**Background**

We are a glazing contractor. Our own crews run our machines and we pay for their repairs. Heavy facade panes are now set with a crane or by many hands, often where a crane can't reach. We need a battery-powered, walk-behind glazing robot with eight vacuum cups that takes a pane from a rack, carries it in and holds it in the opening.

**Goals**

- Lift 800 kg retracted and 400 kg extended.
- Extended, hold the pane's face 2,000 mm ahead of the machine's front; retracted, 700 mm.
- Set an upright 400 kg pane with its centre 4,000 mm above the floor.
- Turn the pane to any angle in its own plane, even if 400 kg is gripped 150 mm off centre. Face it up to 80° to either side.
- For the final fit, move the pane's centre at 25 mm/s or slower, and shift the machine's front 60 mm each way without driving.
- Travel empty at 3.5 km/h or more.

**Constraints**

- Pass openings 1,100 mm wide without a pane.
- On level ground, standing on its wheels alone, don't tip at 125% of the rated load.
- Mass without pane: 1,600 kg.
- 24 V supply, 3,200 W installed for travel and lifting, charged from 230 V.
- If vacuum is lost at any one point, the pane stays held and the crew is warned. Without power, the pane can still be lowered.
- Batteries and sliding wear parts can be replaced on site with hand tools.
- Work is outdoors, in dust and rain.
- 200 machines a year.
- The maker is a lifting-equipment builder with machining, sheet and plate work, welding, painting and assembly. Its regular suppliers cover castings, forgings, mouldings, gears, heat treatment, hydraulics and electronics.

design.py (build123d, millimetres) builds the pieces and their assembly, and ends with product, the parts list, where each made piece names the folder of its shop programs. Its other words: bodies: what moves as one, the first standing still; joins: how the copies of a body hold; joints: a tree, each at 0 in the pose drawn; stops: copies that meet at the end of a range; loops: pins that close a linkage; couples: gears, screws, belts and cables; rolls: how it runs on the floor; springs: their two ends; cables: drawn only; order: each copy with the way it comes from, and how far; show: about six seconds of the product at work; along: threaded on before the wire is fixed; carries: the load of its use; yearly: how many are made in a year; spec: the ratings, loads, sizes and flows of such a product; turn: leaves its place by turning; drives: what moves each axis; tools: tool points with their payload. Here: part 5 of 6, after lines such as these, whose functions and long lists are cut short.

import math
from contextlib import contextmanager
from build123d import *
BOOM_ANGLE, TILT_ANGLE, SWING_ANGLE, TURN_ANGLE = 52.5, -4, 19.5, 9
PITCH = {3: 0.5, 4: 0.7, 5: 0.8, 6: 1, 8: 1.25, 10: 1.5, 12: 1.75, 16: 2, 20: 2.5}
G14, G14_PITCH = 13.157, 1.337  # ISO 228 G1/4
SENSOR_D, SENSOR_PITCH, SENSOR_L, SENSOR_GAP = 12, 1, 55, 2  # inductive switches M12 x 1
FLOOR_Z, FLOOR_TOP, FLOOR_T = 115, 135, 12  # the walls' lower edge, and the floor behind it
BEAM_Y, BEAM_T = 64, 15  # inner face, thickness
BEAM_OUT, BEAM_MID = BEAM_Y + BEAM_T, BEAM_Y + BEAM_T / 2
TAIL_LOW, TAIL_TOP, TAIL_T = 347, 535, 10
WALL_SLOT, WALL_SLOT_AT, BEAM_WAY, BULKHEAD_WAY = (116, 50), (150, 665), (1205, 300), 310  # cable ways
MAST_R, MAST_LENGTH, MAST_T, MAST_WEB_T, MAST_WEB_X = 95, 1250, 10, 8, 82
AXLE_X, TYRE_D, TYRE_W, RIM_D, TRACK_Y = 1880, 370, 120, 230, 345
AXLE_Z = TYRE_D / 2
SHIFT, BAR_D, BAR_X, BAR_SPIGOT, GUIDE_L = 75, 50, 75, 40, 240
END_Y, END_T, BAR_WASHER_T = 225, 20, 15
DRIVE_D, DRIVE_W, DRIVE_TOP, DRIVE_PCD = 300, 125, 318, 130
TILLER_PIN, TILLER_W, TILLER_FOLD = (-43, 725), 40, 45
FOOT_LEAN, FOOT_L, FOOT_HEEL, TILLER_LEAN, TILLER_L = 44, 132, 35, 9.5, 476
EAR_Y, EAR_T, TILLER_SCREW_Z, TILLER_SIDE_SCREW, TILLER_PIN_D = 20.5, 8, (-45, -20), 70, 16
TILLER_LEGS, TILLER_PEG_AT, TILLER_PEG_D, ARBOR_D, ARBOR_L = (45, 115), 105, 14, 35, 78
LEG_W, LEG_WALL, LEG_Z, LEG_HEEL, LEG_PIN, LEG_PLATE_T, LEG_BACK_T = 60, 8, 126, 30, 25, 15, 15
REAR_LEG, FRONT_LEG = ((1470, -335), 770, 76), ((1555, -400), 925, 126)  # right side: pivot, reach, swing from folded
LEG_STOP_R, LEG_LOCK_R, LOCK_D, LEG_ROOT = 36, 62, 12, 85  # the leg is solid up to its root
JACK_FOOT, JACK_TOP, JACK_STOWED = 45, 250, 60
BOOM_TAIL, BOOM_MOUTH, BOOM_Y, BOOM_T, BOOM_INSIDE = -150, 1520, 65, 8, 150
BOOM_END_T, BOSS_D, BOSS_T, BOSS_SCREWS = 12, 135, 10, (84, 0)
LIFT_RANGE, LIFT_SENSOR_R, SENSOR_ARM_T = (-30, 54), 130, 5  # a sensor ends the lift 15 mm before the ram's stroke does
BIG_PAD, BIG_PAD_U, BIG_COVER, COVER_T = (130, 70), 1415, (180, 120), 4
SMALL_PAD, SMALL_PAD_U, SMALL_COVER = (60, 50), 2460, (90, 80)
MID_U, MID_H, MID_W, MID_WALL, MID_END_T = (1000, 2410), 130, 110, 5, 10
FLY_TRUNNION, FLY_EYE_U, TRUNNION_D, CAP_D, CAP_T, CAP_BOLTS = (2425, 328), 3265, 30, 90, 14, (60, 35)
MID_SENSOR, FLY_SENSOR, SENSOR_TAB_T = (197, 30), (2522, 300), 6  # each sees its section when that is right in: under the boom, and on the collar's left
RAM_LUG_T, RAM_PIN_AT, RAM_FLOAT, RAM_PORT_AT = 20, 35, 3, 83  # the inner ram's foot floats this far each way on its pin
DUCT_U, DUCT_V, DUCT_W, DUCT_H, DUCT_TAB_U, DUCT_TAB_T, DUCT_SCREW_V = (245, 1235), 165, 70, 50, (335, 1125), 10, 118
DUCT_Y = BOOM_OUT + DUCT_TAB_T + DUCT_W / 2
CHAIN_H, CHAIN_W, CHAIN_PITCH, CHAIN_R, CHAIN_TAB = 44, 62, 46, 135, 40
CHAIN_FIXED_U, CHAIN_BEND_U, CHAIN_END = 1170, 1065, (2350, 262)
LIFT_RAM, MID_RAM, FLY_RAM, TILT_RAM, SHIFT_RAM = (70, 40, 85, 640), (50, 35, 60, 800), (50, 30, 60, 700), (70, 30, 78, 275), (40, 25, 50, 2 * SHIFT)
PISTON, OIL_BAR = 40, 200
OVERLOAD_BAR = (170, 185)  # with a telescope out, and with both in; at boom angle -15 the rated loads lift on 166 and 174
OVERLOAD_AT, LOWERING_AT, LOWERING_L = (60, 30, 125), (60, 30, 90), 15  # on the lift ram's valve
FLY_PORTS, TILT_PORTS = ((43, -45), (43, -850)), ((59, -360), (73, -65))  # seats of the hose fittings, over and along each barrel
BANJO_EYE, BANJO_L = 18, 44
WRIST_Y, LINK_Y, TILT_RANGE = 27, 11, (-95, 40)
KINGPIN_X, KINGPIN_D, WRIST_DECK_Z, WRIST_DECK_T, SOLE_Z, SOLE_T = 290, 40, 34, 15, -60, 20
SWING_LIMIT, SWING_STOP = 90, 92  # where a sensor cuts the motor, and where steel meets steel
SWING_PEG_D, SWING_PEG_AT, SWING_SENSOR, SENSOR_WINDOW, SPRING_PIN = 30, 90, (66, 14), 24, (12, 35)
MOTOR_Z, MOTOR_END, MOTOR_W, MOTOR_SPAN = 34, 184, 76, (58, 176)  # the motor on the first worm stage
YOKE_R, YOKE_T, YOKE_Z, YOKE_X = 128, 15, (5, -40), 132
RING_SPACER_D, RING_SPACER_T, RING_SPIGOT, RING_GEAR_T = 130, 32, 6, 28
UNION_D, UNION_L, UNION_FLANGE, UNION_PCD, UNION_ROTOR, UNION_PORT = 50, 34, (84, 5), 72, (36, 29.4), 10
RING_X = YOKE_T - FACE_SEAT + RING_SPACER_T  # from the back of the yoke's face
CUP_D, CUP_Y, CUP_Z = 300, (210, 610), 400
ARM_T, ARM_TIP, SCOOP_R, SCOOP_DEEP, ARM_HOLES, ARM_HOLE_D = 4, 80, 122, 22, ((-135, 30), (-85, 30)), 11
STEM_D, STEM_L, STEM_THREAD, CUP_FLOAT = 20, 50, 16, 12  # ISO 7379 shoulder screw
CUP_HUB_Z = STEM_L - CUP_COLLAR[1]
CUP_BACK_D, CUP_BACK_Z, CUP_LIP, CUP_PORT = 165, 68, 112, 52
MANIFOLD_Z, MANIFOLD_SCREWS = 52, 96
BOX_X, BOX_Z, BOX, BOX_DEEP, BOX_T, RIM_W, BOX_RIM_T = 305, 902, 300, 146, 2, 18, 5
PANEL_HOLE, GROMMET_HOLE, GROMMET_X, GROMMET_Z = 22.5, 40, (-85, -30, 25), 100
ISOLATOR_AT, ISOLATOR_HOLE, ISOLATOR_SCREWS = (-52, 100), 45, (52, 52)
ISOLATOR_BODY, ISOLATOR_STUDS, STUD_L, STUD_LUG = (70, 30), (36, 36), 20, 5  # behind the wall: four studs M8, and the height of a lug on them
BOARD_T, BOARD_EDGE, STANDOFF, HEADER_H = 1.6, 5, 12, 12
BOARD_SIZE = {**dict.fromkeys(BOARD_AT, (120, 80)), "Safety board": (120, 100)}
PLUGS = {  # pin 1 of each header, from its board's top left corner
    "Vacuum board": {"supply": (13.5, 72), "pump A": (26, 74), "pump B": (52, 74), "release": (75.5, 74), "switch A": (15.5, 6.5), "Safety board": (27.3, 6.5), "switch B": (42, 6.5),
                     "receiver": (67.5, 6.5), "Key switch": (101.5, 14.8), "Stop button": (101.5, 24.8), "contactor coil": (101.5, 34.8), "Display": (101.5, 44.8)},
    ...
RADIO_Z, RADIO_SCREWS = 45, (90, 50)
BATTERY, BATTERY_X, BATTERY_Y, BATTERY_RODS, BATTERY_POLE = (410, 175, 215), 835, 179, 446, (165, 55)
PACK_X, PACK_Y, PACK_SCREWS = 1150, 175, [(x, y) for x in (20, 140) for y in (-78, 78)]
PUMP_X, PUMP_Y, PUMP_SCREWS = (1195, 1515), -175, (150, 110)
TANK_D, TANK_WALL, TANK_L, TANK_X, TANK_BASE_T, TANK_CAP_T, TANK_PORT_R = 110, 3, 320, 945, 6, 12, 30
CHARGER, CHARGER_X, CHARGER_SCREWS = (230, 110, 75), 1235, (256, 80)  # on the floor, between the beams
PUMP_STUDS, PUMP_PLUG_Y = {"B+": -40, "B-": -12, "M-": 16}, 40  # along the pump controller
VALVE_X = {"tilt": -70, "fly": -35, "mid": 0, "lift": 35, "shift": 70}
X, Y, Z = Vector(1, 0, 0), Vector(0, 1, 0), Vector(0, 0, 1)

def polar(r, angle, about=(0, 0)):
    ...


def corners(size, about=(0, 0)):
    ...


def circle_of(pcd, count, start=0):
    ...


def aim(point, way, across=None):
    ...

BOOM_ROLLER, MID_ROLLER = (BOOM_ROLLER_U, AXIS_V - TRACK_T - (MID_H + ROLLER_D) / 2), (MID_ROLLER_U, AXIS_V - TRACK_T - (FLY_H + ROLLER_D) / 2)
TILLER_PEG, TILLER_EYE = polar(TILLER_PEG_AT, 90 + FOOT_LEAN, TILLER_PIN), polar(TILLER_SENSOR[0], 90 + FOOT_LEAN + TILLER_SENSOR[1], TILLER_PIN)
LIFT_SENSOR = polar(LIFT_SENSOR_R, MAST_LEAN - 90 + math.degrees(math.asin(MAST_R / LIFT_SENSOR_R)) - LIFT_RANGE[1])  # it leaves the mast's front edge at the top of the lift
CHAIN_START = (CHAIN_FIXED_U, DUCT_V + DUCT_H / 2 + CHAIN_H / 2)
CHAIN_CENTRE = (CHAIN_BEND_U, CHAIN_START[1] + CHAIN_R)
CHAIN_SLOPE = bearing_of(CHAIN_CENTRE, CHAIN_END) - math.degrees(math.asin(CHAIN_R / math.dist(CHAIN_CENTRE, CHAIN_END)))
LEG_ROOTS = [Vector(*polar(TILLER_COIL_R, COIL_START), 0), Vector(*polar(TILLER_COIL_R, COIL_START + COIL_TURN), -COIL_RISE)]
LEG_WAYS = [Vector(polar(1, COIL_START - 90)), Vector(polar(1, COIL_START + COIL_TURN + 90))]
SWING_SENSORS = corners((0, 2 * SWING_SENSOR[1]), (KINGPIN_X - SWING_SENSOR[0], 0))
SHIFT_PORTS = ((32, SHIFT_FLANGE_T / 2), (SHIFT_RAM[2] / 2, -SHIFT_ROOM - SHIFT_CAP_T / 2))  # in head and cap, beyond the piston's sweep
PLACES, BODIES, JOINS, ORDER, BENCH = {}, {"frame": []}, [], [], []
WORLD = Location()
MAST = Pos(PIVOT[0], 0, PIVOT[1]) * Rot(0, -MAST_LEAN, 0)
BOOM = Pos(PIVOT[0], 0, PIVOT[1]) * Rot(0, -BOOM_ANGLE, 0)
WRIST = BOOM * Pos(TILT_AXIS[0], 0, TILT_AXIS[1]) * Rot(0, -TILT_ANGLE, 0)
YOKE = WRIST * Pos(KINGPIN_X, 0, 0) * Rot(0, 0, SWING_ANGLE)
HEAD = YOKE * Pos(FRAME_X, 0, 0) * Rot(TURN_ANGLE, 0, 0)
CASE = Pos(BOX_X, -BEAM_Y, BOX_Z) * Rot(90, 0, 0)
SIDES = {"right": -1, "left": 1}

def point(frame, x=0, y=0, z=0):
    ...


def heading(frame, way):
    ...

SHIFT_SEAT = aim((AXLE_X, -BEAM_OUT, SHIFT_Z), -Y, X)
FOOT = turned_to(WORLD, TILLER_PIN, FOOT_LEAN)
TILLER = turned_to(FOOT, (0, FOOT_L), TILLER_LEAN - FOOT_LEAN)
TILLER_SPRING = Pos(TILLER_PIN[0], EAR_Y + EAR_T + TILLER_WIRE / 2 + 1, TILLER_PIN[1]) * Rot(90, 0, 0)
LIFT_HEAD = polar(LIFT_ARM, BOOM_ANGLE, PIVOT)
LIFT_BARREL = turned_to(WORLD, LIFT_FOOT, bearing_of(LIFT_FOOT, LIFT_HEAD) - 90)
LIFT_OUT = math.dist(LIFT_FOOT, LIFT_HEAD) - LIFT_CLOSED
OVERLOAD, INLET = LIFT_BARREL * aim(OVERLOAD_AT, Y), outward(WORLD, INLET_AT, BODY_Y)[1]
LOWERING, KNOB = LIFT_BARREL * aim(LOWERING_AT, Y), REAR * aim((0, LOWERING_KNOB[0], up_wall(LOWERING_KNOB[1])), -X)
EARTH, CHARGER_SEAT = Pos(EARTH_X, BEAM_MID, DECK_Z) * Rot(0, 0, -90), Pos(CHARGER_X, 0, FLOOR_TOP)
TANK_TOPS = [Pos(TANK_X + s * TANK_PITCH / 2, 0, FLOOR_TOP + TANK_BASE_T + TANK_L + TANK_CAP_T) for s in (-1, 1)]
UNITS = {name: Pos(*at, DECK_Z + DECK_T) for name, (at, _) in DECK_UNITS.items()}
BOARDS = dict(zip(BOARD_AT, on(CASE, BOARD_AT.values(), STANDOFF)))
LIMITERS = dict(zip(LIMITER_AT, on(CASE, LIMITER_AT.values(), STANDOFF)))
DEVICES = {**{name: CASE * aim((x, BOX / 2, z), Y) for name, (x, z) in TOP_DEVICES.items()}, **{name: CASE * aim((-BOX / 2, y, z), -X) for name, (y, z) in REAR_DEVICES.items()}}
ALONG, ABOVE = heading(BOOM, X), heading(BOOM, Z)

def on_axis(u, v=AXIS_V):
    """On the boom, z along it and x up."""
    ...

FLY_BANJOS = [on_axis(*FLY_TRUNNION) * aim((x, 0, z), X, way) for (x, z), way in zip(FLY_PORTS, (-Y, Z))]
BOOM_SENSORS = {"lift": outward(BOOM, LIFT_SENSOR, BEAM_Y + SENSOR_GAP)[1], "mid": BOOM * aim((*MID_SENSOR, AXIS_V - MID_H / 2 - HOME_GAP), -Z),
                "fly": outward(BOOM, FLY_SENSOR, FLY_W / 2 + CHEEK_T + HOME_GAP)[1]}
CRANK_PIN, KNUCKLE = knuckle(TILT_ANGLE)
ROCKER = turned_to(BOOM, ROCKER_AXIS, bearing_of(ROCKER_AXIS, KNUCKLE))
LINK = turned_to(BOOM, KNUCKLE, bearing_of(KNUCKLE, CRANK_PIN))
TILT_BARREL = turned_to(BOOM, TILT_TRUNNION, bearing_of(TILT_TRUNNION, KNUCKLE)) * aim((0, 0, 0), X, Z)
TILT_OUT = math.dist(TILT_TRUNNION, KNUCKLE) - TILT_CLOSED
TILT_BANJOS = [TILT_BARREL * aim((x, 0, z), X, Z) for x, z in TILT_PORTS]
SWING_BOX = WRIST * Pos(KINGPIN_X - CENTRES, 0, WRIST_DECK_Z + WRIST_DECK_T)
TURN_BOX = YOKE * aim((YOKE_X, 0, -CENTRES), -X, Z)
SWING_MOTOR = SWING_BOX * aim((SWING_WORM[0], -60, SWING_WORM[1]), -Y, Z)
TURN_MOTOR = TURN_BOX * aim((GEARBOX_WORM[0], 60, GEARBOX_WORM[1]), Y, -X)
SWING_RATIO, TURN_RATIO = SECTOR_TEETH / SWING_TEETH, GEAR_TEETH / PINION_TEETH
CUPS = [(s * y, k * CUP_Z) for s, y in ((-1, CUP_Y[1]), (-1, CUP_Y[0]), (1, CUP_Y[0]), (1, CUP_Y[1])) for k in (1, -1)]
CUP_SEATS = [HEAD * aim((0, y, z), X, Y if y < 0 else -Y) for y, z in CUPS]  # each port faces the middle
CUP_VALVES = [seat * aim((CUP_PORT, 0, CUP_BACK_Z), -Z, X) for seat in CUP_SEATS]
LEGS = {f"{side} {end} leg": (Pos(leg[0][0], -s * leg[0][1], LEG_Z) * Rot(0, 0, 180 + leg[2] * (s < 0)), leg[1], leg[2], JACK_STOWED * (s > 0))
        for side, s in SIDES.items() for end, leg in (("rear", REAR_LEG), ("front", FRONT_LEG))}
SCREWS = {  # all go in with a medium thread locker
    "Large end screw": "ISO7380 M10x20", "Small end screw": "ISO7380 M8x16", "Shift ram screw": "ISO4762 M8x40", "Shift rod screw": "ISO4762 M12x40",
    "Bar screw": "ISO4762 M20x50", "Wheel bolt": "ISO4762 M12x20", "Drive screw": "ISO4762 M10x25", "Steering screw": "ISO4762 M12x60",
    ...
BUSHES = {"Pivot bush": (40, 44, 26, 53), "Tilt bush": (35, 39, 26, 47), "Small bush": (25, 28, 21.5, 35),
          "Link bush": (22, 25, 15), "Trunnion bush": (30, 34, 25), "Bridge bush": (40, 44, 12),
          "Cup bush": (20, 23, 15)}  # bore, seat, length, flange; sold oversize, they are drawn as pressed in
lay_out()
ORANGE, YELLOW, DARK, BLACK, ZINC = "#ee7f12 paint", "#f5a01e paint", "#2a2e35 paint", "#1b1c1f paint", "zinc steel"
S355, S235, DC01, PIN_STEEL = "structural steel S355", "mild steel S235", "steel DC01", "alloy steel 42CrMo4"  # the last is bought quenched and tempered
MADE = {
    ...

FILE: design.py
    (PIN_STEEL, ZINC): ["Pivot pin", "Lift head pin", "Lift foot pin", "Boom roller pin", "Mid roller pin", "Cheek pin", "Tilt pin", "Knuckle pin", "Kingpin", "Leg pin",
                        "Mid ram pin", "Tiller pin", "Boom roller", "Mid roller"],
    ("spring steel", "blackened steel"): ["Tiller spring"],
    (PIN_STEEL, "blackened steel"): ["Swing sector", "Pinion", "Swing pinion"],
    ("steel C45", "blackened steel"): ["Ring gear"],
    ("steel C45", "chrome"): ["Guide bar"],
    ("PA6", "#e8e2cf plastic"): ["Big pad", "Small pad", "Tail pad", "Wide pad", "Long pad"],
    ("stainless steel 304", "stainless steel"): ["Cup spring"],
    ("FR4", "green plastic"): ["Motor board", "Vacuum board", "Valve board", "Safety board"]}


def thread(m, start, way, length, male=False, pitch=None):
    return {"male": male, "d": m, "pitch": pitch or PITCH[m], "from": list(start), "to": list(Vector(start) + way * length)}


PIECES = {name: {"folder": name.lower().replace(" ", "_"), "material": material, "finish": finish} for (material, finish), names in MADE.items() for name in names}
PIECES["Floor"]["threads"] = [thread(8, (*p, 0), Z, FLOOR_T) for p in corners((BATTERY_RODS, 2 * BATTERY_Y), (BATTERY_X, 0))]
PIECES["Tiller ear"]["threads"] = [thread(SENSOR_D, (*TILLER_EYE, 0), Z, EAR_T, pitch=SENSOR_PITCH)]
PIECES["Wrist sole"]["threads"] = [thread(SENSOR_D, (*p, 0), Z, SOLE_T, pitch=SENSOR_PITCH) for p in SWING_SENSORS]
for name, at, t in (("Sensor arm", LIFT_SENSOR, SENSOR_ARM_T), ("Boom bottom", MID_SENSOR, BOOM_T), ("Sensor tab", FLY_SENSOR, SENSOR_TAB_T)):
    PIECES[name]["threads"] = [thread(SENSOR_D, (*at, 0), Z, t, pitch=SENSOR_PITCH)]
PIECES["Jack block"]["threads"] = [thread(20, (0, 0, 0), Z, LEG_W)]


def bought(name, material, finish, grams, *threads):
    return {"bought": name, "material": material, "finish": finish, "grams": grams, **({"threads": list(threads)} if threads else {})}


def ram_pieces(name, ram, mounting, grams, threads=(), ports=()):
    sold = f"hydraulic cylinder {ram[0]}/{ram[1]} x {ram[3]}, {mounting}, {OIL_BAR} bar"
    return {f"{name} barrel": bought(sold, "steel", BLACK, grams[0], *ports), f"{name} rod": bought(sold, "steel, hard chromed", "chrome", grams[1], *threads)}


def port_threads(ports):
    return [thread(G14, (x, 0, z), -X, 8, pitch=G14_PITCH) for x, z in ports]


def panel_piece(name, finish, grams):
    return bought(f"{name}, for a 22 mm panel hole", "plastic", finish, grams, thread(22, (0, 0, 0), -Z, 28, True, 1))


DRIVE = "drive wheel unit 300 x 125, 24 V 1200 W brushless motor with Hall sensors, gearbox 35:1, spring brake"
WHEEL = "solid rubber wheel 370 x 120 on a steel rim, 1500 kg"
HANDLE = "pallet truck tiller head with throttle, belly button and horn"
GEAR_MOTOR = "double worm gear motor 24 V 200 W, 1200:1, self-locking, 245 N m"
SWING_GEAR_MOTOR = "double worm gear motor 24 V 200 W, 1800:1, self-locking, 380 N m"
RING = "crossed roller bearing RU148, 90 x 210 x 25, sealed, static 76.8 kN"
UNION = "rotary union for vacuum, two passages of 6 mm, push-in ports for 8 mm tube"
SUCTION = "silicone vacuum suction cup 300 mm with aluminium back, steel boss M16, G1/4"
CUP_COCK = "mini ball valve G1/4 with 8 mm push-in outlet"
TAPER = "sealed and greased taper roller bearing, size 30210"
CHAIN = "drag chain 44 x 62, radius 135, with end brackets"
JACK = "jack screw M20 with 80 mm foot and star knob"
STUD = thread(G14, (0, 0, 0), -Z, 9, True, G14_PITCH)
BOUGHT = {
    **{name: {"bought": size} for name, size in SCREWS.items()},
    **{name: bought("steel-backed PTFE bush {} x {} x {}".format(*b) + " with flange" * (len(b) > 3), "steel strip with sintered bronze and PTFE lining", "tin-plated steel",
                    round((b[1] ** 2 - b[0] ** 2) * b[2] * 0.0065)) for name, b in BUSHES.items()},
    **ram_pieces("Lift", LIFT_RAM, "bushed cross tubes, counterbalance valve with a throttled lowering valve for a pull cable", (19000, 11000), ports=[thread(G14, OVERLOAD_AT, -Y, 12, pitch=G14_PITCH)]),
    **ram_pieces("Mid", MID_RAM, "front flange, slotted eye, fed through the rod, holding valve", (8500, 10000)),
    **ram_pieces("Fly", FLY_RAM, "trunnions, holding valve", (12000, 6000), ports=port_threads(FLY_PORTS)),
    **ram_pieces("Tilt", TILT_RAM, "trunnions, holding valve", (8600, 3500), ports=port_threads(TILT_PORTS)),
    **ram_pieces("Shift", SHIFT_RAM, "front flange, ports in head and cap", (2800, 1200), [thread(12, (0, 0, END_Y - BEAM_OUT), -Z, 26)]),
    "Hose fitting": bought("banjo hose end G1/4 with hollow screw and swaged ferrule, 250 bar", "steel", "yellow zinc steel", 95, thread(G14, (0, 0, 0), -Z, 7, True, G14_PITCH)),
    "Battery nut": {"bought": "ISO7040 M8"},
    "Standoff": {"bought": f"STANDOFF M3x{STANDOFF}"},
    "Panel nut": bought("lock nut M22 x 1", "brass", "nickel", 7, thread(22, (0, 0, 0), Z, 4, pitch=1)),
    "Sensor": bought("inductive proximity switch M12 x 1, flush, 4 mm, two wires, 24 V 200 mA, closed while it sees steel", "brass", "nickel", 30,
                     thread(SENSOR_D, (0, 0, 0), Z, SENSOR_L, True, SENSOR_PITCH)),
    "Sensor nut": bought("lock nut M12 x 1", "brass", "nickel", 4, thread(SENSOR_D, (0, 0, 0), Z, 4, pitch=SENSOR_PITCH)),
    "Spring pin": bought("spring pin ISO 8752 {} x {}".format(*SPRING_PIN), "spring steel", "blackened steel", 20),
    "Wall plug": bought("blind grommet for a 50 mm hole in 5 mm plate", "rubber EPDM", "black rubber", 10),
    "Arm plug": bought("ribbed end plug 50 x 50 for a 4 mm wall", "LDPE", "black plastic", 13),
    "Hood trim": bought("clip-on edge trim for 2 mm sheet, 12 x 9", "rubber EPDM", "black rubber", 70),
    "Steering key": bought("parallel key DIN6885 A 14 x 9 x 56", "steel C45", "steel", 52),
    "Bar wiper": bought("rod wiper 50 x 60 x 7 in a steel case", "rubber NBR", "black rubber", 15),
    "Guide bush": bought("solid bronze bush 50 x 60 x 40 with graphite plugs", "bronze", "brass", 270),
    "Earth washer": bought("serrated lock washer DIN6798 A 6.4", "spring steel", ZINC, 0.4),
    "Earth lug": bought("ring terminal M6 for 2.5 mm2", "copper", "tin-plated copper", 2),
    "Lid gasket": bought("self-adhesive foam gasket 300 x 300 x 3, closed cell", "foam EPDM", "black rubber", 9),
    "Lid spacer": bought("spacer ring 5.3 x 10 x 2", "stainless steel", "stainless steel", 1),
    "Grommet": bought("open cable grommet, bore 32, groove 40 x 2", "rubber EPDM", "black rubber", 8),
    "Hose grommet": bought("open cable grommet, bore 38, groove 44 x 5", "rubber EPDM", "black rubber", 8),
    "Hub bearing outer ring": bought("ball bearing 6207-2RS, 35 x 72 x 17", "bearing steel 100Cr6", "ground steel", 170),
    "Hub bearing inner ring": bought("ball bearing 6207-2RS, 35 x 72 x 17", "bearing steel 100Cr6", "ground steel", 120),
    "Steering bearing outer ring": bought(TAPER, "bearing steel 100Cr6", "ground steel", 178),
    "Steering bearing inner ring": bought(TAPER, "bearing steel 100Cr6", "ground steel", 362),
    "Ring bearing outer ring": bought(RING, "bearing steel", "ground steel", 3041),
    "Ring bearing inner ring": bought(RING, "bearing steel", "ground steel", 1859),
    "Union body": bought(UNION, "aluminium", "aluminium", 220),
    "Union rotor": bought(UNION, "stainless steel", "stainless steel", 380),
    "Front tyre": bought(WHEEL, "rubber NR", "black rubber", 9500),
    "Front rim": bought(WHEEL, "steel", "#3a414b paint", 6500),
    "Drive unit": bought(DRIVE, "cast iron", BLACK, 36000, *[thread(10, (*p, DRIVE_TOP - DRIVE_D / 2), -Z, 15) for p in circle_of(DRIVE_PCD, 4, 45)]),
    "Drive wheel": bought(DRIVE, "rubber NR", "black rubber", 14000),
    "Tiller head": bought(HANDLE, "PA6-GF30", "#26282b plastic", 2200, *[thread(8, (-16.8, 0, z), X, 11) for z in TILLER_SCREW_Z]),
    "Belly button": bought(HANDLE, "PA6", "#d8361c plastic", 100),
    "Throttle": bought(HANDLE, "PA6", "#e8601c plastic", 25),
    "Tiller key": bought(HANDLE, "PA6", "#e8601c plastic", 2),
    "Jack screw": bought(JACK, "steel", ZINC, 1200, thread(20, (0, 0, JACK_FOOT), Z, JACK_TOP + 18 - JACK_FOOT, True)),
    "Jack knob": bought(JACK, "aluminium", "aluminium", 110, thread(20, (0, 0, 0), Z, 18)),
    "Lock pin": bought("detent pin 12 x 100 with knob", "steel", ZINC, 120),
    "Gearbox": bought(GEAR_MOTOR, "aluminium", "#a9adb2 paint", 4200),
    "Gearbox head": bought(GEAR_MOTOR, "aluminium", "#a8bccb paint", 900),
    "Swing gearbox": bought(SWING_GEAR_MOTOR, "aluminium", "#a9adb2 paint", 6000),
    "Swing gearbox head": bought(SWING_GEAR_MOTOR, "aluminium", "#a8bccb paint", 900),
    "Swing motor": bought(SWING_GEAR_MOTOR, "steel", BLACK, 2300),
    "Head motor": bought(GEAR_MOTOR, "steel", BLACK, 2300),
    "Swing shaft": bought(SWING_GEAR_MOTOR, "steel", "steel", 750),
    "Turn shaft": bought(GEAR_MOTOR, "steel", "steel", 550),
    "Cup": bought(SUCTION, "silicone", "#ece8dc rubber", 1200),
    "Cup back": bought(SUCTION, "aluminium", "#8e9196 paint", 800, thread(STEM_THREAD, (0, 0, CUP_HUB_Z), Z, 26), thread(G14, (CUP_PORT, 0, CUP_BACK_Z), Z, 10, pitch=G14_PITCH)),
    "Cup stem": bought("fitting screw ISO 7379, shoulder 20 x 50, thread M16", "steel", "blackened steel", 230, thread(STEM_THREAD, (0, 0, STEM_L), Z, 22, True)),
    "Cup valve": bought(CUP_COCK, "brass", "nickel", 70, STUD),
    "Cup valve handle": bought(CUP_COCK, "PA6", "red plastic", 5),
    "Manifold": bought("push-in manifold, one inlet and four outlets for 8 mm tube", "aluminium", "blue anodised aluminium", 140),
    "Drag chain": bought(CHAIN, "PA6-GF30", "#1d1f24 plastic", 2400),
    "Chain anchor": bought(CHAIN, "PA6-GF30", "#1d1f24 plastic", 40),
    "Battery": bought("sealed lead-acid battery 12 V 120 Ah, M8 terminals", "PP", "#3a3d40 plastic", 35000),
    "Charger": bought("battery charger 230 V to 24 V 18 A, isolated output, with mains and output fuses", "aluminium", "aluminium", 3200),
    "Power pack": bought("hydraulic power pack 24 V 2000 W, 4.7 l/min, relief valve at 200 bar, 12 l tank, filled", "steel", "#24262a paint", 31000),
    "Valve bank": bought("hydraulic valve bank, load-sensing inlet with bypass compensator, five 4/3 solenoid valves 24 V 20 W with push pins and flow regulators, "
                         "creep regulator 0.25 l/min with bypass solenoid", "aluminium", "aluminium", 12000),
    "Vacuum pump": bought("diaphragm vacuum pump 24 V 80 W, 45 l/min", "aluminium", "#55595e paint", 3200),
    "Check valve": bought("check valve G1/4 with 8 mm push-in inlet", "brass", "brass", 70, STUD),
    "Vacuum switch": bought("vacuum switch G1/4, on at -70 kPa, off at -80 kPa", "brass", "black plastic", 90, STUD),
    "Overload switch": bought("oil pressure switch G1/4 with snubber, two contacts that open at {} and {} bar, 24 V 4 A".format(*OVERLOAD_BAR), "steel", ZINC, 110, STUD),
    "Release valve": bought("solenoid valve 3/2 with filter, G1/4, 24 V 5 W, holds vacuum without power", "brass", "brass", 320, STUD),
    "Controller": bought("traction controller 24 V 150 A with brake output, tiller and slow-speed inputs", "aluminium", "black plastic", 1500),
    "Pump controller": bought("speed controller for a DC pump motor 24 V 150 A, two set speeds, ramp, current limit and heat cut-back", "aluminium", "black plastic", 800),
    "Contactor": bought("contactor 24 V 200 A, coil 12 W", "plastic", "#d9d9d4 plastic", 550),
    "Fuse holder": bought("fuse holder with strip fuse 160 A", "plastic", "red plastic", 150),
    "Control fuse": bought("fuse holder with strip fuse 40 A", "plastic", "red plastic", 150),
    "Lead fuses": bought("two-way fuse holder with blade fuses 30 A and 20 A", "plastic", "red plastic", 120),
    "Limiter": bought("PWM controller for a DC motor 24 V 30 A, common minus, with soft start and adjustable current limit", "aluminium", "aluminium", 130),
    "Transmitter": bought("radio transmitter 433 MHz with 21 keys and latching stop button", "ABS", "yellow plastic", 350),
    "Holster": bought("wall holder for the radio transmitter", "PA6", "black plastic", 150),
    "Converter": bought("DC converter 24 V to 12 V 5 A", "aluminium", "aluminium", 280),
    "Radio receiver": bought("radio remote receiver 12 V 3 W, 20 relay outputs and a stop relay that opens on stop or loss of signal", "ABS", "yellow plastic", 420, *[thread(4, (*p, 0), Z, 10) for p in corners(RADIO_SCREWS)]),
    "Stop button": panel_piece("emergency stop button, twist release, 2 NC", "#d81e1e plastic", 60),
    "Aerial": panel_piece("stub aerial 433 MHz", "black plastic", 30),
    "Isolator": bought("battery isolator switch, two poles, 250 A, four studs M8, for a 45 mm panel hole and four screws M5", "PA6-GF30", "black plastic", 380,
                       *[thread(5, (*p, 0), -Z, 12) for p in corners(ISOLATOR_SCREWS)]),
    "Lowering knob": panel_piece("pull knob with 0.5 m Bowden cable and return spring", "#d81e1e plastic", 120),
    "Override key": panel_piece("key switch 24 V 10 A, changeover, spring return", "chrome", 60),
    "Key switch": panel_piece("key switch 24 V 10 A", "chrome", 60),
    "Display": panel_piece("battery and hour display 24 V", "black plastic", 70),
    "Alarm": panel_piece("flashing buzzer 6 to 28 V", "red plastic", 25),
    "Mains inlet": panel_piece("mains inlet 230 V 16 A, two poles and earth, IP67, with cap", "black plastic", 40),
    "Gauge": panel_piece("contact vacuum gauge 50 mm, back entry, two contacts that close at -15 and -60 kPa", "stainless steel", 160)}


def hinge(name, parent, child, at, axis, span=None, **more):
    return {"name": name, "type": "hinge", "on": parent, "moves": child, "at": list(at), "axis": list(axis), **({"range": list(span)} if span else {}), **more}


def slide(name, parent, child, at, axis, span, **more):
    return {**hinge(name, parent, child, at, axis, span, **more), "type": "slide"}


def stop(joint, at, *between):
    return {"joint": joint, "at": at, "between": list(between)}


def side_point(frame, at):
    return point(frame, at[0], 0, at[1])


def ram_force(ram, pulling=False):
    """At the relief pressure, less a twentieth for the seals."""
    return round(0.95 * OIL_BAR / 10 * math.pi / 4 * (ram[0] ** 2 - pulling * ram[1] ** 2), -2)


def jack_turn(mm):
    return 360 * mm / PITCH[20]


JOINTS = [
    hinge("steer", "frame", "steering", (0, 0, TAIL_TOP), Z, (-90, 90)),
    hinge("drive wheel", "steering", "drive wheel", (0, 0, DRIVE_D / 2), Y),
    hinge("tiller", "steering", "tiller", FOOT.position, -Y, (0, TILLER_FOLD)),
    slide("side shift", "frame", "axle", (AXLE_X, 0, AXLE_Z), Y, (-SHIFT, SHIFT)),
    *[hinge(f"{side} wheel", "axle", f"{side} wheel", (AXLE_X, s * TRACK_Y, AXLE_Z), Y) for side, s in SIDES.items()],
    hinge("lift", "frame", "boom", BOOM.position, -Y, [a - BOOM_ANGLE for a in LIFT_RANGE]),
    hinge("lift barrel", "frame", "lift barrel", LIFT_BARREL.position, Y),
    slide("lift rod", "lift barrel", "lift rod", point(LIFT_BARREL, z=880), heading(LIFT_BARREL, Z), (-LIFT_OUT, LIFT_RAM[3] - LIFT_OUT)),
    slide("telescope 1", "boom", "mid", on_axis(BIG_PAD_U).position, ALONG, (-MID_RAM[3], 0)),
    slide("mid rod", "mid", "mid rod", on_axis(MID_U[0]).position, ALONG, (0, MID_RAM[3])),
    slide("telescope 2", "mid", "fly", on_axis(SMALL_PAD_U).position, ALONG, (-FLY_RAM[3], 0)),
    hinge("fly barrel", "mid", "fly barrel", side_point(BOOM, FLY_TRUNNION), Y),
    slide("fly rod", "fly barrel", "fly rod", side_point(BOOM, FLY_TRUNNION), ALONG, (-FLY_RAM[3], 0)),
    hinge("boom roller", "boom", "boom roller", side_point(BOOM, BOOM_ROLLER), Y),
    hinge("mid roller", "mid", "mid roller", side_point(BOOM, MID_ROLLER), Y),
    hinge("tilt", "fly", "wrist", WRIST.position, -Y, [a - TILT_ANGLE for a in TILT_RANGE]),
    hinge("rocker", "fly", "rocker", ROCKER.position, Y),
    hinge("link", "rocker", "link", LINK.position, Y),
    hinge("tilt barrel", "fly", "tilt barrel", TILT_BARREL.position, Y),
    slide("tilt rod", "tilt barrel", "tilt rod", point(TILT_BARREL, z=20), heading(TILT_BARREL, Z), (-TILT_OUT, TILT_RAM[3] - TILT_OUT)),
    hinge("swing", "wrist", "yoke", YOKE.position, heading(YOKE, Z), (-SWING_STOP - SWING_ANGLE, SWING_STOP - SWING_ANGLE)),
    hinge("swing pinion", "wrist", "swing pinion", SWING_BOX.position, heading(YOKE, Z)),
    hinge("turn", "yoke", "cup frame", point(HEAD, x=-25), heading(HEAD, X)),  # endless: the vacuum crosses it in the rotary union
    hinge("turn pinion", "yoke", "turn pinion", TURN_BOX.position, heading(HEAD, X)),
    *[slide(f"cup {k}", "cup frame", f"cup {k}", point(seat, z=14), heading(HEAD, X), (-CUP_FLOAT, 0)) for k, seat in enumerate(CUP_SEATS, 1)]]
STOPS = [
    stop("steer", -90, "Steering finger-1", "Steering peg-1"), stop("steer", 90, "Steering finger-1", "Steering peg-2"),
    stop("tiller", 0, "Tiller foot-1", "Tiller stop-1"), stop("tiller", TILLER_FOLD, "Tiller foot-1", "Tiller stop-2"),
    *[stop("swing", s * SWING_STOP - SWING_ANGLE, f"Swing peg-{k}", f"Wrist cheek-{k}") for k, s in enumerate((-1, 1), 1)],
    *[stop("side shift", at, "Shift rod-1", "Shift barrel-1") for at in (-SHIFT, SHIFT)],
    *[stop("telescope 1", at, "Mid barrel-1", "Mid rod-1") for at in (-MID_RAM[3], 0)],
    *[stop("telescope 2", at, "Fly rod-1", "Fly barrel-1") for at in (-FLY_RAM[3], 0)]]

for number, (leg, (pivot, reach, swing, raised)) in enumerate(LEGS.items(), 1):
    first = {"right front leg": {"right rear leg lock": 100, "right rear leg": -REAR_LEG[2]}, "left rear leg": {"left front leg lock": 100, "left front leg": -FRONT_LEG[2]}}.get(leg, {})
    travel = [jack_turn(-raised or LEG_Z + LEG_W - JACK_TOP), jack_turn(LEG_Z - JACK_FOOT - raised)]
    JOINTS += [slide(f"{leg} lock", "frame", f"{leg} lock", point(pivot, LEG_LOCK_R, 0, LEG_W), Z, (0, 100), comes_out=True),
               hinge(leg, "frame", leg, pivot.position, Z, (-swing, 0), after={**first, f"{leg} lock": 100}, holds_by=[f"Lock pin-{number}", f"Leg heel-{number}"]),
               {**hinge(f"{leg} jack", leg, f"{leg} jack", point(pivot, reach), Z, travel), "type": "screw", "pitch": PITCH[20]}]
    STOPS += [stop(leg, at, f"Leg stop screw-{number}", f"Leg bottom plate-{(number + 1) // 2}") for at in (-swing, 0)]
    STOPS += [stop(f"{leg} jack", at, f"{part}-{number}", f"Jack block-{number}") for at, part in zip(travel, ("Jack knob", "Jack screw")) if at > 0 or not raised]


def cable(d, finish, *runs):
    """Each run is a body, a frame and corner points in that frame; every corner is rounded as widely as its legs allow."""
    stops = [(body, point(frame, *p)) for body, frame, *points in runs for p in points]
    legs = [b - a for (_, a), (_, b) in zip(stops, stops[1:])]
    turns = [0, *(math.tan(math.radians(a.get_angle(b)) / 2) + 0.01 for a, b in zip(legs, legs[1:])), 0]
    radii = [leg.length / (a + b or 1) for leg, a, b in zip(legs, turns, turns[1:])]
    through = [(*stops[0], legs[0])]
    for k, (body, corner) in enumerate(stops[1:-1]):
        back = min(radii[k:k + 2]) * turns[k + 1]
        through += [(body, corner - legs[k].normalized() * back, legs[k]), (body, corner + legs[k + 1].normalized() * back, legs[k + 1])]
    through.append((*stops[-1], legs[-1]))
    through = [b for a, b in zip([None, *through], through) if not a or (b[1] - a[1]).length > 1]
    return {"d": d, "finish": finish, "through": [[body, list(at), list(way.normalized())] for body, at, way in through]}


def coil(start, end, turns, phase=0, sag=0):
    """Corners of a recoil hose, wound on 52 mm."""
    start, end = Vector(start), Vector(end)
    axis = aim(start, end - start)
    return [point(axis, *polar(26 * math.sqrt(2), phase + 90 * k), (end - start).length * k / 4 / turns) - Z * sag * math.sin(math.pi * k / 4 / turns) for k in range(4 * turns + 1)]


def fixed(*points):
    return "frame", WORLD, *points


def in_box(*points):
    return "frame", CASE, *points


def to_box(lane, y, grommet, across=0, z=WALL_SLOT_AT[1]):
    """Back along the right beam at the lane's height, clear of the battery; through the rear wall at y and z, and up into the control box."""
    x, entry = BOX_X + GROMMET_X[grommet], -BEAM_Y - GROMMET_Z + across
    return fixed((LANE_X, -LANE_Y, lane), (600, -LANE_Y, lane), (520, y, z), (420, y, z), (x, entry, z - 35), (x, entry, BOX_Z - BOX / 2 + 20))


def from_valve(name, k):
    """Out of a valve's upper (0) or lower (1) port, and up."""
    x, y, z = VALVE_X[name], -94 - 18 * k, 44 - 26 * k
    return "frame", UNITS["Valve bank"], (x, -41, z), (x, y, z), (x, y, 85), (x, y, 175 + 15 * k)


def plug(board, name, height=62):
    """Down onto a header."""
    x, y = PLUGS[board][name]
    at = (x - BOARD_SIZE[board][0] / 2, BOARD_SIZE[board][1] / 2 - y)
    return "frame", BOARDS[board], (*at, height), (*at, BOARD_T + HEADER_H)


def off_plug(board, name, height):
    """Up from a header."""
    *run, above, header = plug(board, name, height)
    return *run, header, above


def on_stud(pole, side, straight):
    """Onto the lug on one of the isolator's studs: pole -1 is the main one, side -1 lies nearer the mast."""
    x, y = (s * pitch / 2 for s, pitch in zip((side, pole), ISOLATOR_STUDS))
    return "frame", CASE * Pos(BOX_T - BOX / 2 + ISOLATOR_BODY[1] + STUD_LUG, *ISOLATOR_AT), (0, y + pole * (8 + straight), x), (0, y + pole * 8, x)


def into(banjo, straight=45):
    """The last two points of a hose."""
    return [point(banjo, BANJO_L + x, 0, BANJO_EYE / 2) for x in (straight, 0)]


def off_sensor(name, straight=25):
    return [point(BOOM_SENSORS[name], z=SENSOR_L + z) for z in (0, straight)]


def in_sleeve(s, across=0, outward=0):
    """From under the hood, up behind the mast and over the pivot to the duct; across and outward from the sleeve's middle."""
    (x, y, z), slot = SLEEVE_START, WALL_SLOT_AT[1]
    way = [("frame", Vector(u, s * v, w)) for u, v, w in ((x, y, z), (600, y, z + 10), (500, 112, slot), (400, 112, slot), (240, 100, 595), *SLEEVE_RISE[s], (-130, 110, 1330), (-150, DUCT_Y, 1570))]
    way += [("boom", point(BOOM, u, s * DUCT_Y, v)) for u, v in ((20, 255), (165, DUCT_V), (DUCT_U[0], DUCT_V))]
    ahead = [(b - a).normalized() for (_, a), (_, b) in zip(way, way[1:])]
    return [(body, WORLD, p + Y * across + (a + b).cross(Y).normalized() * outward) for (body, p), a, b in zip(way, [ahead[0], *ahead], [*ahead, ahead[-1]])]


def to_collar(s, lane):
    """One of four lines through the sleeve and the duct, round into the drag chain and out at the collar."""
    across, outward, in_duct = LANES[lane]
    y, (_, low), top = s * DUCT_Y + in_duct, CHAIN_START, polar(CHAIN_R / math.cos(math.radians(45 - CHAIN_SLOPE / 2)), 135 + CHAIN_SLOPE / 2, CHAIN_CENTRE)
    return (fixed((SLEEVE_START[0] + 90, s * SLEEVE_START[1] + across, SLEEVE_START[2] - 8 - outward)), *in_sleeve(s, across, outward),
            ("boom", BOOM, (DUCT_U[0] + 200, y, DUCT_V), (DUCT_U[1] + 5, y, DUCT_V), (1290, y, 148), (1335, y, 148), (1335, y, 230), (1290, y, 230), (DUCT_U[1] + 5, y, low), (CHAIN_FIXED_U + 10, y, low)),
            ("mid", BOOM, (CHAIN_BEND_U - CHAIN_R, y, low), (CHAIN_BEND_U - CHAIN_R, y, top[1]), (CHAIN_END[0], y, CHAIN_END[1]), (CHAIN_END[0] + 90, y, CHAIN_END[1] - 10)))


def along_fly(s, k):
    """One of two recoil lines that are wound together beside the fly section, and its loop under the wrist."""
    y = s * (80 + 10 * k)
    return ("fly", BOOM, *coil((2560, s * 98, 185), (3400, s * 98, 150), 14, 30 + 180 * k, 50)[1:], (3480, y, 90), (3410, y, -50), (3500, y, -130)), ("wrist", WRIST, (-30, y, -180), (30, y, -60))


def motor_lead(axis, k):
    """From the motor board across under the hood, and up the left side of the boom to the wrist."""
    x, z, lane = GROMMET_X[2] - 8 + 16 * k, 657 + 12 * k, 556 + 11 * k
    return (off_plug("Motor board", f"{axis} motor", 75), in_box((x, -100, GROMMET_Z), (x, -230, GROMMET_Z)), fixed((420, -134, z), (520, -134, z), (600, -LANE_Y, lane), (1090 + 12 * k, -LANE_Y, lane), (1090 + 12 * k, LANE_Y, 625)),
            *to_collar(1, 2 + k), *along_fly(1, k))


def cup_line(number, outlet):
    (y, z), circuit = CUPS[number], (number + number // 2) % 2
    s, k = math.copysign(1, y), math.copysign(1, z)
    valve, level, x = y - s * CUP_PORT, MANIFOLD_Z * (1 - 2 * circuit), 60 + 9 * circuit
    if abs(y) == CUP_Y[1]:
        way = [(-40, valve, z), *[(p.X, s * p.Y, k * p.Z) for p in coil((-40, 500, 230), (-40, 470, 40), 6)], (-30, s * 330, k * 20), (x, s * 330, level)]
    else:
        way = [(-12, valve, z), *[(p.X, s * p.Y, k * p.Z) for p in coil((15, 140, 335), (15, 140, 235), 3, 75)], (x, s * 130, k * 190)]
    return cable(8, WHITE, (f"cup {number + 1}", CUP_VALVES[number], (0, 0, 46)), ("cup frame", HEAD, *way, (x, outlet, level), (30, outlet, level)))


RUBBER, RED, WHITE = "black rubber", "red rubber", "white plastic"
LANE_X, LANE_Y = 1050, 72  # behind here every line runs over a beam, so that the batteries lift straight out
SLEEVE_START, SPLICE = (900, LANE_Y, 642), (1130, -LANE_Y, 600)  # where the boom's sleeves begin, and where the control loom branches
SLEEVE_RISE = {-1: ((110, 40, 690), (95, 30, 1100)), 1: ((155, 100, 700), (80, 10, 1100))}  # the right one inboard of keys and gauges, the left one outside the tiller spring's sweep
LANES = ((-6, 0, -17), (6, 0, -4), (0, -9, 8), (0, 9, 18))  # two hoses and two thinner lines: in the sleeve across and outward, in the duct across
LOOM = {"Vacuum board": ("pump A", "pump B", "switch A", "switch B", "contactor coil", "Display"), "Valve board": ("supply", "solenoids"),
        "Motor board": ("supply",), "Safety board": ("overload switch", "rails", "release valves")}
POLE_X, POLE_Y, POLE_Z = [BATTERY_X + s * BATTERY_POLE[0] for s in (-1, 1)], BATTERY_Y - BATTERY_POLE[1], FLOOR_TOP + BATTERY[2] + 20
PACK = Pos(PACK_X, PACK_Y, FLOOR_TOP)
PUMP_POLES = {name: UNITS["Pump controller"] * Pos(0, y, 62) for name, y in PUMP_STUDS.items()}
POWER_LEADS = [
    cable(11, RUBBER, fixed((POLE_X[1] + 11, -POLE_Y, POLE_Z), (1083, -POLE_Y, POLE_Z), (1083, POLE_Y, POLE_Z), (POLE_X[1] + 11, POLE_Y, POLE_Z))),  # series link
    cable(11, RED, fixed((POLE_X[0] + 11, -POLE_Y, POLE_Z), (760, -POLE_Y, POLE_Z), (900, -100, 402), (1110, -100, 402), (1110, 0, 402), (1151, 0, 402))),  # plus to the fuse
    cable(11, RUBBER, fixed((1219, 0, 402), (1260, 0, 402), (1260, 0, 500), (1180, -LANE_Y, 520)), to_box(593, -172, 0, 7), on_stud(-1, -1, 20)),  # to the isolator
    cable(11, RUBBER, fixed((1364, -219, 450), (1364, -255, 450), (1290, -255, 480), (1150, -186, 520)), to_box(580, -186, 0, -7), on_stud(-1, 1, 20)),  # and back
    cable(11, RED, fixed((1336, -211, 450), (1336, -185, 450)), ("frame", PUMP_POLES["B+"], (0, -7, 2))),  # main contactor to the pump controller
    cable(11, RED, ("frame", PUMP_POLES["B+"], (-7, 0, 0)), fixed((1262, -145, 428))),  # on to the traction controller
    cable(11, RED, ("frame", PUMP_POLES["B+"], (7, 0, 0), (90, 0, 0)), fixed((1425, -135, 306), (BEAM_WAY[0], -135, 306), (BEAM_WAY[0], -85, 306)), ("frame", PACK, (55, -21, 171))),  # pump motor
    cable(11, RUBBER, ("frame", PUMP_POLES["M-"], (7, 0, 0), (105, 0, 0)), fixed((1440, -120, 307), *[(BEAM_WAY[0] + 15, y, 307) for y in (-120, -80, 80, 110)]),
          ("frame", PACK, (110, -40, 172), (110, 15, 172), (61, 15, 172))),  # its return
    cable(11, RUBBER, ("frame", PUMP_POLES["B-"], (-7, 0, 0)), fixed((1255, -110, 430), (1234, -139, 428))),  # minus, from controller to controller
    cable(11, RUBBER, fixed((1230, -138, 427), (1230, -70, 435), (1120, -40, 435), (1090, 100, 435), (800, POLE_Y, 400), (POLE_X[0] + 11, POLE_Y, POLE_Z))),  # and to the battery
    cable(18, RUBBER, fixed((1180, -138, 430), (1180, -75, 440), (1090, -75, 460), (800, -75, 460), (800, -45, 390), (800, -45, 235), (265, -45, 235), (250, -30, 515), (140, -15, 515)),
          ("steering", WORLD, (140, 0, 290), (110, -110, 290), (75, -185, 270), (-15, -185, 220), (-15, -109.5, 220))),  # drive motor, brake and Hall sensors; the loop in the tail pays out at full lock
    cable(6, RED, fixed((1336, -211, 450), (1300, -185, 450), (1300, -45, 440), (1219, -45, 402))),  # main contactor to the control fuse
    cable(11, RED, fixed((1155, 4, 402), (1155, 34, 402))),  # main fuse's inlet to the lead fuses
    cable(6, RED, fixed((1219, 38, 402), (1245, 38, 402), (1245, 38, 520), (1150, -LANE_Y, 545)), to_box(545, -198, 0, 0, 655),
          in_box((GROMMET_X[0] + 15, -2, 118)), on_stud(1, 1, 24)),  # vacuum rail, to the isolator's second pole
    cable(8, RUBBER, ("frame", INLET, (0, 0, -28), (0, 0, -70)), fixed((1068, 48, 500), (1068, 48, 185)), ("frame", CHARGER_SEAT, (-CHARGER[0] / 2, 30, 50))),  # mains to the charger
    cable(4, "green rubber", ("frame", INLET, (0, 0, -28), (0, 0, -50)), fixed((1090, 110, 480)), ("frame", EARTH, (0, 50, 30), (0, 38, 4), (0, 20, 4))),  # earth
    cable(6, RED, ("frame", CHARGER_SEAT, (CHARGER[0] / 2, 20, 50)), fixed((1370, 20, 185), (1415, 45, 300), (1415, 45, 420), (1260, 48, 420), (1219, 42, 402))),  # charger to its fuse
    cable(6, RUBBER, ("frame", CHARGER_SEAT, (CHARGER[0] / 2, -20, 50)), fixed((1370, -20, 185), (1415, -45, 300), (1415, -85, 450), (1260, -100, 450), (1230, -138, 430)))]  # and to minus
CONTROL_LEADS = [
    cable(20, RUBBER, fixed(SPLICE), to_box(612, -152, 1), in_box((GROMMET_X[1], -100, GROMMET_Z))),  # control loom
    *[cable(d, RUBBER, fixed(SPLICE, (1170, SPLICE[1], 585), *way)) for d, *way in (
        (10, (1170, 175, 570), (1280, 175, 560), (1280, 175, 490)),  # eleven solenoids
        (8, (1205, -215, 490), (1205, -215, 432)),  # controller's plug
        (5, (1290, -215, 470), (1290, -215, 400), (1326, -215, 400)),  # main contactor's coil
        (5, (1334, -73, 510), point(UNITS["Pump controller"], 0, PUMP_PLUG_Y, 67)),  # pump controller's plug
        (5, (1325, 0, 480), (1325, 0, 401)),  # converter
        (6, (1155, -45, 500), (1155, -45, 408)),  # switched 24 V from the control fuse
        (6, (1230, -110, 520), (1230, -145, 490), (1230, -145, 430)),  # minus
        *[(6, (1080, PUMP_Y - 30 * k, 420), (1080, PUMP_Y - 30 * k, 300), (x - 60, PUMP_Y, 300), (x - 60, PUMP_Y, 226)) for k, x in enumerate(PUMP_X)])],  # vacuum pumps
    *[cable(5, RUBBER, fixed(SPLICE, (1130, -30, 613)), ("frame", top, (*at, 140), (*at, height))) for top in TANK_TOPS
      for at, height in zip(circle_of(2 * TANK_PORT_R, 3)[1:], (55, 88))],  # vacuum switches and release valves
    *[cable(5, RUBBER, in_box((GROMMET_X[1], -100, GROMMET_Z), (GROMMET_X[1], -70, GROMMET_Z)), plug(board, name)) for board, names in LOOM.items() for name in names],
    cable(5, RUBBER, fixed(SPLICE, (1130, LANE_Y, 560), (850, LANE_Y + 10, 540)), ("lift barrel", OVERLOAD, (0, 0, 75), (0, 0, 55))),
    cable(5, RUBBER, in_box((GROMMET_X[1], -100, GROMMET_Z), (GROMMET_X[1], -70, GROMMET_Z), (60, RADIO_Z, 90), (BOX / 2 - BOX_T - 40, RADIO_Z, 90))),  # 12 V to the receiver
    *[cable(5, RUBBER, off_plug("Safety board", name, 40), plug(name, "Safety board", 40)) for name in ("Vacuum board", "Motor board")],
    cable(5, RUBBER, off_plug("Safety board", "release", 44), plug("Vacuum board", "release", 44)),
    *[lead for axis, unit in LIMITERS.items() for lead in (
        cable(6, RUBBER, in_box((GROMMET_X[1], -100, GROMMET_Z), (GROMMET_X[1], -70, GROMMET_Z)), ("frame", unit, (-25, -15, 70), (-25, -15, 26))),  # minus
        cable(6, RUBBER, ("frame", unit, (25, -15, 26), (25, -15, 70)), plug("Motor board", f"{axis} limiter", 70)),  # plus, out and back
        cable(3, RUBBER, ("frame", unit, (0, -15, 26), (0, -15, 55)), plug("Motor board", "enable", 55)))],
    cable(4, RUBBER, in_box((GROMMET_X[2] - 8, -BOX / 2, GROMMET_Z), (GROMMET_X[2] - 8, -60, GROMMET_Z)), plug("Motor board", "sensors")),  # these cores lie in the swing motor's cable
    *[cable(4, RUBBER, ("wrist", WRIST, (150, 110, -20), (150, 60, -140), (*at, -140), (*at, YOKE_Z[1] - SENSOR_GAP - SENSOR_L))) for at in SWING_SENSORS],
    cable(4, RUBBER, in_box((GROMMET_X[2] + 8, -BOX / 2, GROMMET_Z), (GROMMET_X[2] + 8, -60, GROMMET_Z)), plug("Safety board", "sensors")),  # these lie in the turn motor's
    cable(4, RUBBER, ("boom", WORLD, *off_sensor("lift")), ("boom", BOOM, (150, 150, 60), (190, DUCT_Y + 12, DUCT_V - 20), (DUCT_U[0] + 20, DUCT_Y + 18, DUCT_V))),
    cable(4, RUBBER, ("boom", WORLD, *off_sensor("mid", 40)), ("boom", BOOM, (MID_SENSOR[0], DUCT_Y + 20, 25), (200, DUCT_Y + 24, DUCT_V - 15), (DUCT_U[0] + 20, DUCT_Y + 18, DUCT_V))),
    cable(4, RUBBER, ("mid", WORLD, *off_sensor("fly", 30)), ("mid", BOOM, (CHAIN_END[0] + 130, DUCT_Y + 18, CHAIN_END[1] - 10), (CHAIN_END[0] + 80, DUCT_Y + 18, CHAIN_END[1] - 9))),
    cable(4, RUBBER, ("steering", WORLD, *[(TILLER_EYE[0] + x, -TILLER_W / 2 - SENSOR_GAP - SENSOR_L - y, TILLER_EYE[1] + z) for x, y, z in ((0, 0, 0), (0, 20, 0), (45, 20, 25))], (0, -20, 790))),  # on in the tiller's cable
    cable(6, RED, off_plug("Vacuum board", "supply", 40), on_stud(1, -1, 28)),  # to the isolator's second pole
    cable(5, RUBBER, ("frame", DEVICES["Override key"], (0, 0, -28), (0, 0, -70)), in_box((-20, -105, 50)), plug("Safety board", "Override key", 52)),
    cable(6, RUBBER, ("frame", KNOB, (0, 0, -28), (0, 0, -95)), fixed((600, 86, 515)), ("lift barrel", LOWERING, (0, 0, 56), (0, 0, LOWERING_L))),  # Bowden cable
    *[cable(5, RUBBER, ("frame", DEVICES[name], (0, 0, -28), (0, 0, -50)), plug("Vacuum board", name, 36)) for name in ("Stop button", "Key switch", "Display")],
    *[cable(5, RUBBER, ("frame", DEVICES[name], (5, 0, -28), (5, 0, -45)), in_box((-95, 70, 70)), plug("Safety board", name, 55)) for name in ("Gauge A", "Gauge B", "Alarm")],
    *[cable(6, RUBBER, in_box((BOX / 2 - BOX_T - 40, RADIO_Z + 15 - 15 * k, 60), (70, RADIO_Z + 15 - 15 * k, 60)), plug(board, "receiver", 48)) for k, board in enumerate(BOARDS)],
    cable(3, RUBBER, ("frame", DEVICES["Aerial"], (0, 0, -28), (0, 0, -37)), in_box((125, 110, 55), (125, RADIO_Z + 55, 55))),
    cable(8, RUBBER, ("tiller", TILLER, (8, 0, TILLER_L - 60), (-8, 0, 120), (-8, 0, 50), (45, 0, 50)), ("steering", WORLD, (0, -20, 790)),
          fixed((150, -140, 610), (BOX_X + GROMMET_X[2], -155, 610)), in_box((GROMMET_X[2], -65, 91), (GROMMET_X[1], -65, GROMMET_Z), (GROMMET_X[1], -100, GROMMET_Z))),  # tiller head, on into the loom
    cable(9, RUBBER, *motor_lead("swing", 0), ("wrist", WRIST, (150, 110, -20), (120, 110, 150), (140, 0, 340)), ("wrist", SWING_MOTOR, (MOTOR_END + 50, 0, MOTOR_Z), (MOTOR_END, 0, MOTOR_Z))),
    cable(9, RUBBER, *motor_lead("turn", 1), ("wrist", WRIST, (130, 130, -130)), ("yoke", TURN_MOTOR, (MOTOR_END + 50, 0, MOTOR_Z + 90), (MOTOR_END + 50, 0, MOTOR_Z), (MOTOR_END, 0, MOTOR_Z)))]
SLEEVES = [cable(30, RUBBER, *in_sleeve(s)) for s in (-1, 1)]
OIL_HOSES = [hose for k, s in enumerate((-1, 1)) for hose in (
    cable(12, RUBBER, ("frame", PACK, (177, 15 * s, 186), (-65, 15 * s, 186)), ("frame", UNITS["Valve bank"], (-195, 15 * s, 40), (-94, 15 * s, 40))),
    cable(12, RUBBER, from_valve("shift", k)[:-2], fixed((1450, 45 - 20 * k, 400 - 20 * k), (1540, 10 * s, BULKHEAD_WAY), (1700, 10 * s, BULKHEAD_WAY), (1790, 30 * s, 335)),
          ("frame", SHIFT_SEAT, (-55, 80, SHIFT_PORTS[k][1]), (0, 80, SHIFT_PORTS[k][1]), (0, *SHIFT_PORTS[k]))),
    cable(12, RUBBER, from_valve("lift", k), fixed((1000, 19 * s, 640)), ("lift barrel", LIFT_BARREL, (72, 19 * s, 280), (72, 19 * s, 160))),
    cable(12, RUBBER, from_valve("mid", k), fixed((LANE_X, LANE_Y, 600 - 14 * k), (560 + 14 * k, LANE_Y, 600 - 14 * k), (560 + 14 * k, 20 * s, 480), (560 + 14 * k, 20 * s, 190 - 14 * k), (430, 20 * s, 190)),
          ("frame", MAST, (0, 20 * s, -MAST_LENGTH), *[(70 * (-1) ** n, 20 * s, -1100 + 135 * n) for n in range(8)], (-58, 20 * s, -10)),  # snaked up inside the mast, with slack for the lowest boom
          ("boom", on_axis(BOOM_TAIL + BOOM_END_T), (-100, 20 * s, RAM_PORT_AT)), ("mid rod", on_axis(BOOM_TAIL + BOOM_END_T), (-50, 20 * s, RAM_PORT_AT))))] + [
    cable(12, RUBBER, from_valve("fly", 0), *to_collar(1, 0), ("mid", BOOM, (2490, 101, 250), (2490, 101, 380)), ("fly barrel", WORLD, *into(FLY_BANJOS[0], 57))),  # both stay outboard of the fly cheek
    cable(12, RUBBER, from_valve("fly", 1), *to_collar(1, 1), ("mid", BOOM, (2495, 116, 250), (2495, 116, 385), (2330, 116, 385), (2000, 45, 380)),
          ("fly barrel", WORLD, *into(FLY_BANJOS[1], 120))),
    cable(12, RUBBER, from_valve("tilt", 0), *to_collar(-1, 0), ("mid", BOOM, (2600, -135, 290)), ("fly", BOOM, (2740, -140, 130), (2900, -140, 60), (3080, -140, 130), (3160, -110, 310), (3110, -70, 500)),
          ("tilt barrel", WORLD, *into(TILT_BANJOS[0], 70))),
    cable(12, RUBBER, from_valve("tilt", 1), *to_collar(-1, 1), ("mid", BOOM, (2600, -115, 280)), ("fly", BOOM, (2780, -100, 235), (2980, -90, 235), (3150, -90, 300), (3280, -95, 420), (3285, -85, 500)),
          ("tilt barrel", WORLD, *into(TILT_BANJOS[1], 55)))]
AIR_LINES = [line for k, (top, x) in enumerate(zip(TANK_TOPS, PUMP_X)) for line in (
    cable(8, WHITE, fixed((x + 65, PUMP_Y + 20, 282), (x + 65, PUMP_Y + 20, 330), (1072, -160 + 10 * k, 330), (1072, -160 + 10 * k, 400), (1072, -160 + 10 * k, 560)), ("frame", top, (TANK_PORT_R, 0, 100), (TANK_PORT_R, 0, 48))),
    cable(6, WHITE, ("frame", top, (-15, -43, 28), (-15, -LANE_Y, 28)), fixed((top.position.X - 15, -LANE_Y, 526 + 8 * k)), fixed(*to_box(526 + 8 * k, -160 - 8 * k, 2, -9, 682)[3:]),
          in_box((GROMMET_X[2], 100, 108 - 68 * k), (-122, 100, 108 - 68 * k))),  # gauge
    cable(8, WHITE, ("frame", top, (2, -26, 28), (30, -26, 28), (45, -56, 40)), fixed((1075, -56, 540), (1075, -LANE_Y, 640)),
          *to_collar(-1, 2 + k), *along_fly(-1, k), ("wrist", WRIST, (150, -170, -30)),
          ("yoke", YOKE, (88 + 12 * k, -190, -UNION_PORT), *[(u, UNION_PORT * (1 - 2 * k), -UNION_PORT) for u in (88 + 12 * k, YOKE_X + RING_X + RING_SPIGOT - UNION_L)])),
    cable(8, WHITE, ("cup frame", HEAD, *[(11, 0, z * (1 - 2 * k)) for z in (UNION_ROTOR[1] / 2, MANIFOLD_Z - 11)])))] + [cup_line(n, -30 + 20 * (n // 2)) for n in range(len(CUPS))]

# Rails
#   230 V, 3 A: mains inlet to the charger; the inlet's earth has its own screw in the left beam. The charger (18 A) reaches the batteries through the 30 A lead fuse.
#   24 V, 160 A: two 12 V 120 Ah batteries in series, strip fuse, first pole of the isolator; 25 mm2 leads.
#   24 V switched: key switch, stop button and the receiver's stop relay in series hold the main contactor, which feeds the traction controller (150 A peak),
#     the pump controller (110 A) and, through the 40 A control fuse, the motor board (28 A) and the valve board (10 A).
#     Either stop button, or loss of the radio signal, drops it: the brake closes, the valves centre.
#     The red knob in the left rear wall then lowers the boom without power, by a Bowden cable to the lift ram's valve.
#   24 V vacuum, 10 A: from the batteries through the 20 A lead fuse and the isolator's second pole; neither the main fuse nor a stop cuts it.
#     On the vacuum board each pump with its switch and relay, the release valves and the stop circuit have a fuse of their own.
#   12 V, 5 A: converter, behind the key switch, for the radio receiver.
#   9 V: a cell on the safety board, which sounds the alarm if the supply fails under a pane.
# Loads
#   Drive motor 1200 W, spring brake, Hall sensors: traction controller, by the 18 mm cable; throttle, belly button and tiller sensor by the tiller cable.
#     With the tiller upright or right down it brakes; from grip to release it keeps to 1 km/h, and brakes unless both telescopes are in:
#     the safety board then opens the tiller sensor's lead, by two cores beside its rails.
#   Pump motor 2000 W: pump controller, by two 25 mm2 leads. The valve board starts it with any valve, at 1.2 l/min; the fast key raises it to 4.7.
#     What the ram doesn't take leaves by the bank's compensator, 10 bar over the load's pressure: in creep 0.3 kW of heat at most.
#   Ten solenoids, 20 W each (side shift, lift, two telescopes, tilt): valve board, by the control loom. All rams creep on 0.25 l/min (the pane at 10 to 15 mm/s
#     at full reach) until the fast key opens the eleventh, on the safety board; each valve's two regulators then hold its ram to the speed under "drives".
#   Overload switch: safety board, by a branch of the loom; its upper contact counts only while both telescopes are in. Open, it sounds the alarm and leaves only
#     retracting and side shift: boom down, boom up, both extensions, tilt, swing, turn and fast lose their supply. The override key, held, gives back boom down, in creep.
#   Three boom sensors: safety board, by four more cores of the turn motor's cable. One cuts boom up at the top of the lift; two tell that the telescopes are in.
#   Two contact gauges on the cup lines: safety board. From grip to release, with either circuit weaker than -60 kPa or without power, the alarm sounds
#     and boom up and both extensions lose their supply.
#   Swing and turn motors, 200 W: a 20 A fuse, a limiter (12 A, 16 A) and a reversing relay pair each, on the motor board; 2 x 2.5 mm2 in the left sleeve, duct and drag chain.
#   Two swing sensors: each in the coil lead of the relay that runs toward it, by four more cores of the swing motor's cable.
#   Two vacuum pumps 80 W, two vacuum switches: vacuum board, by the control loom. Two release valves: the safety board's latching relay, by the control loom.
#   Radio receiver, worked by the transmitter: its contacts go to the inputs of all four boards; grip sets the latching relay, the two for release together reset it.
CABLES = POWER_LEADS + CONTROL_LEADS + SLEEVES + OIL_HOSES + AIR_LINES

product = {
    "name": "Glazing robot with eight vacuum cups",
    "yearly": 200,
    "pieces": {**PIECES, **BOUGHT},
    "bodies": BODIES,
    "joins": JOINS,
    "joints": JOINTS,
    "stops": STOPS,
    "loops": [{"between": ["lift rod", "boom"], "at": [LIFT_HEAD[0], 0, LIFT_HEAD[1]], "axis": list(Y)},
              {"between": ["mid rod", "boom"], "type": "slot", "at": list(on_axis(BOOM_TAIL + BOOM_END_T + RAM_PIN_AT).position), "axis": list(Y), "along": list(ABOVE)},
              {"between": ["fly rod", "fly"], "at": list(point(BOOM, FLY_EYE_U, 0, FLY_TRUNNION[1])), "axis": list(Y)},
              {"between": ["link", "wrist"], "at": list(side_point(BOOM, CRANK_PIN)), "axis": list(Y)},
              {"between": ["tilt rod", "rocker"], "at": list(LINK.position), "axis": list(Y)}],
    "couples": [{"follows": "swing pinion", "drive": "swing", "ratio": -SWING_RATIO, "between": ["Swing pinion-1", "Swing sector-1"]},
                {"follows": "turn pinion", "drive": "turn", "ratio": -TURN_RATIO, "between": ["Pinion-1", "Ring gear-1"]},
                {"follows": "boom roller", "drive": "telescope 1", "friction": True, "between": ["Boom roller-1", "Mid track-1"]},
                {"follows": "mid roller", "drive": "telescope 2", "friction": True, "between": ["Mid roller-1", "Fly track-1"]}],
    "springs": [*({"copy": f"Cup spring-{k}", "from": ["cup frame", list(point(seat, z=ARM_T))], "to": [f"cup {k}", list(point(seat, z=CUP_HUB_Z))]} for k, seat in enumerate(CUP_SEATS, 1)),
                {"copy": "Tiller spring-1", **{end: [body, list(point(TILLER_SPRING, *(root + way * length)))]
                                               for end, body, root, way, length in zip(("from", "to"), ("steering", "tiller"), LEG_ROOTS, LEG_WAYS, TILLER_LEGS)}}],
    "rolls": {"along": list(X), "wheels": [["drive wheel", "Drive wheel-1"], ["right wheel", "Front tyre-1"], ["left wheel", "Front tyre-2"]], "driven_by": "drive wheel"},
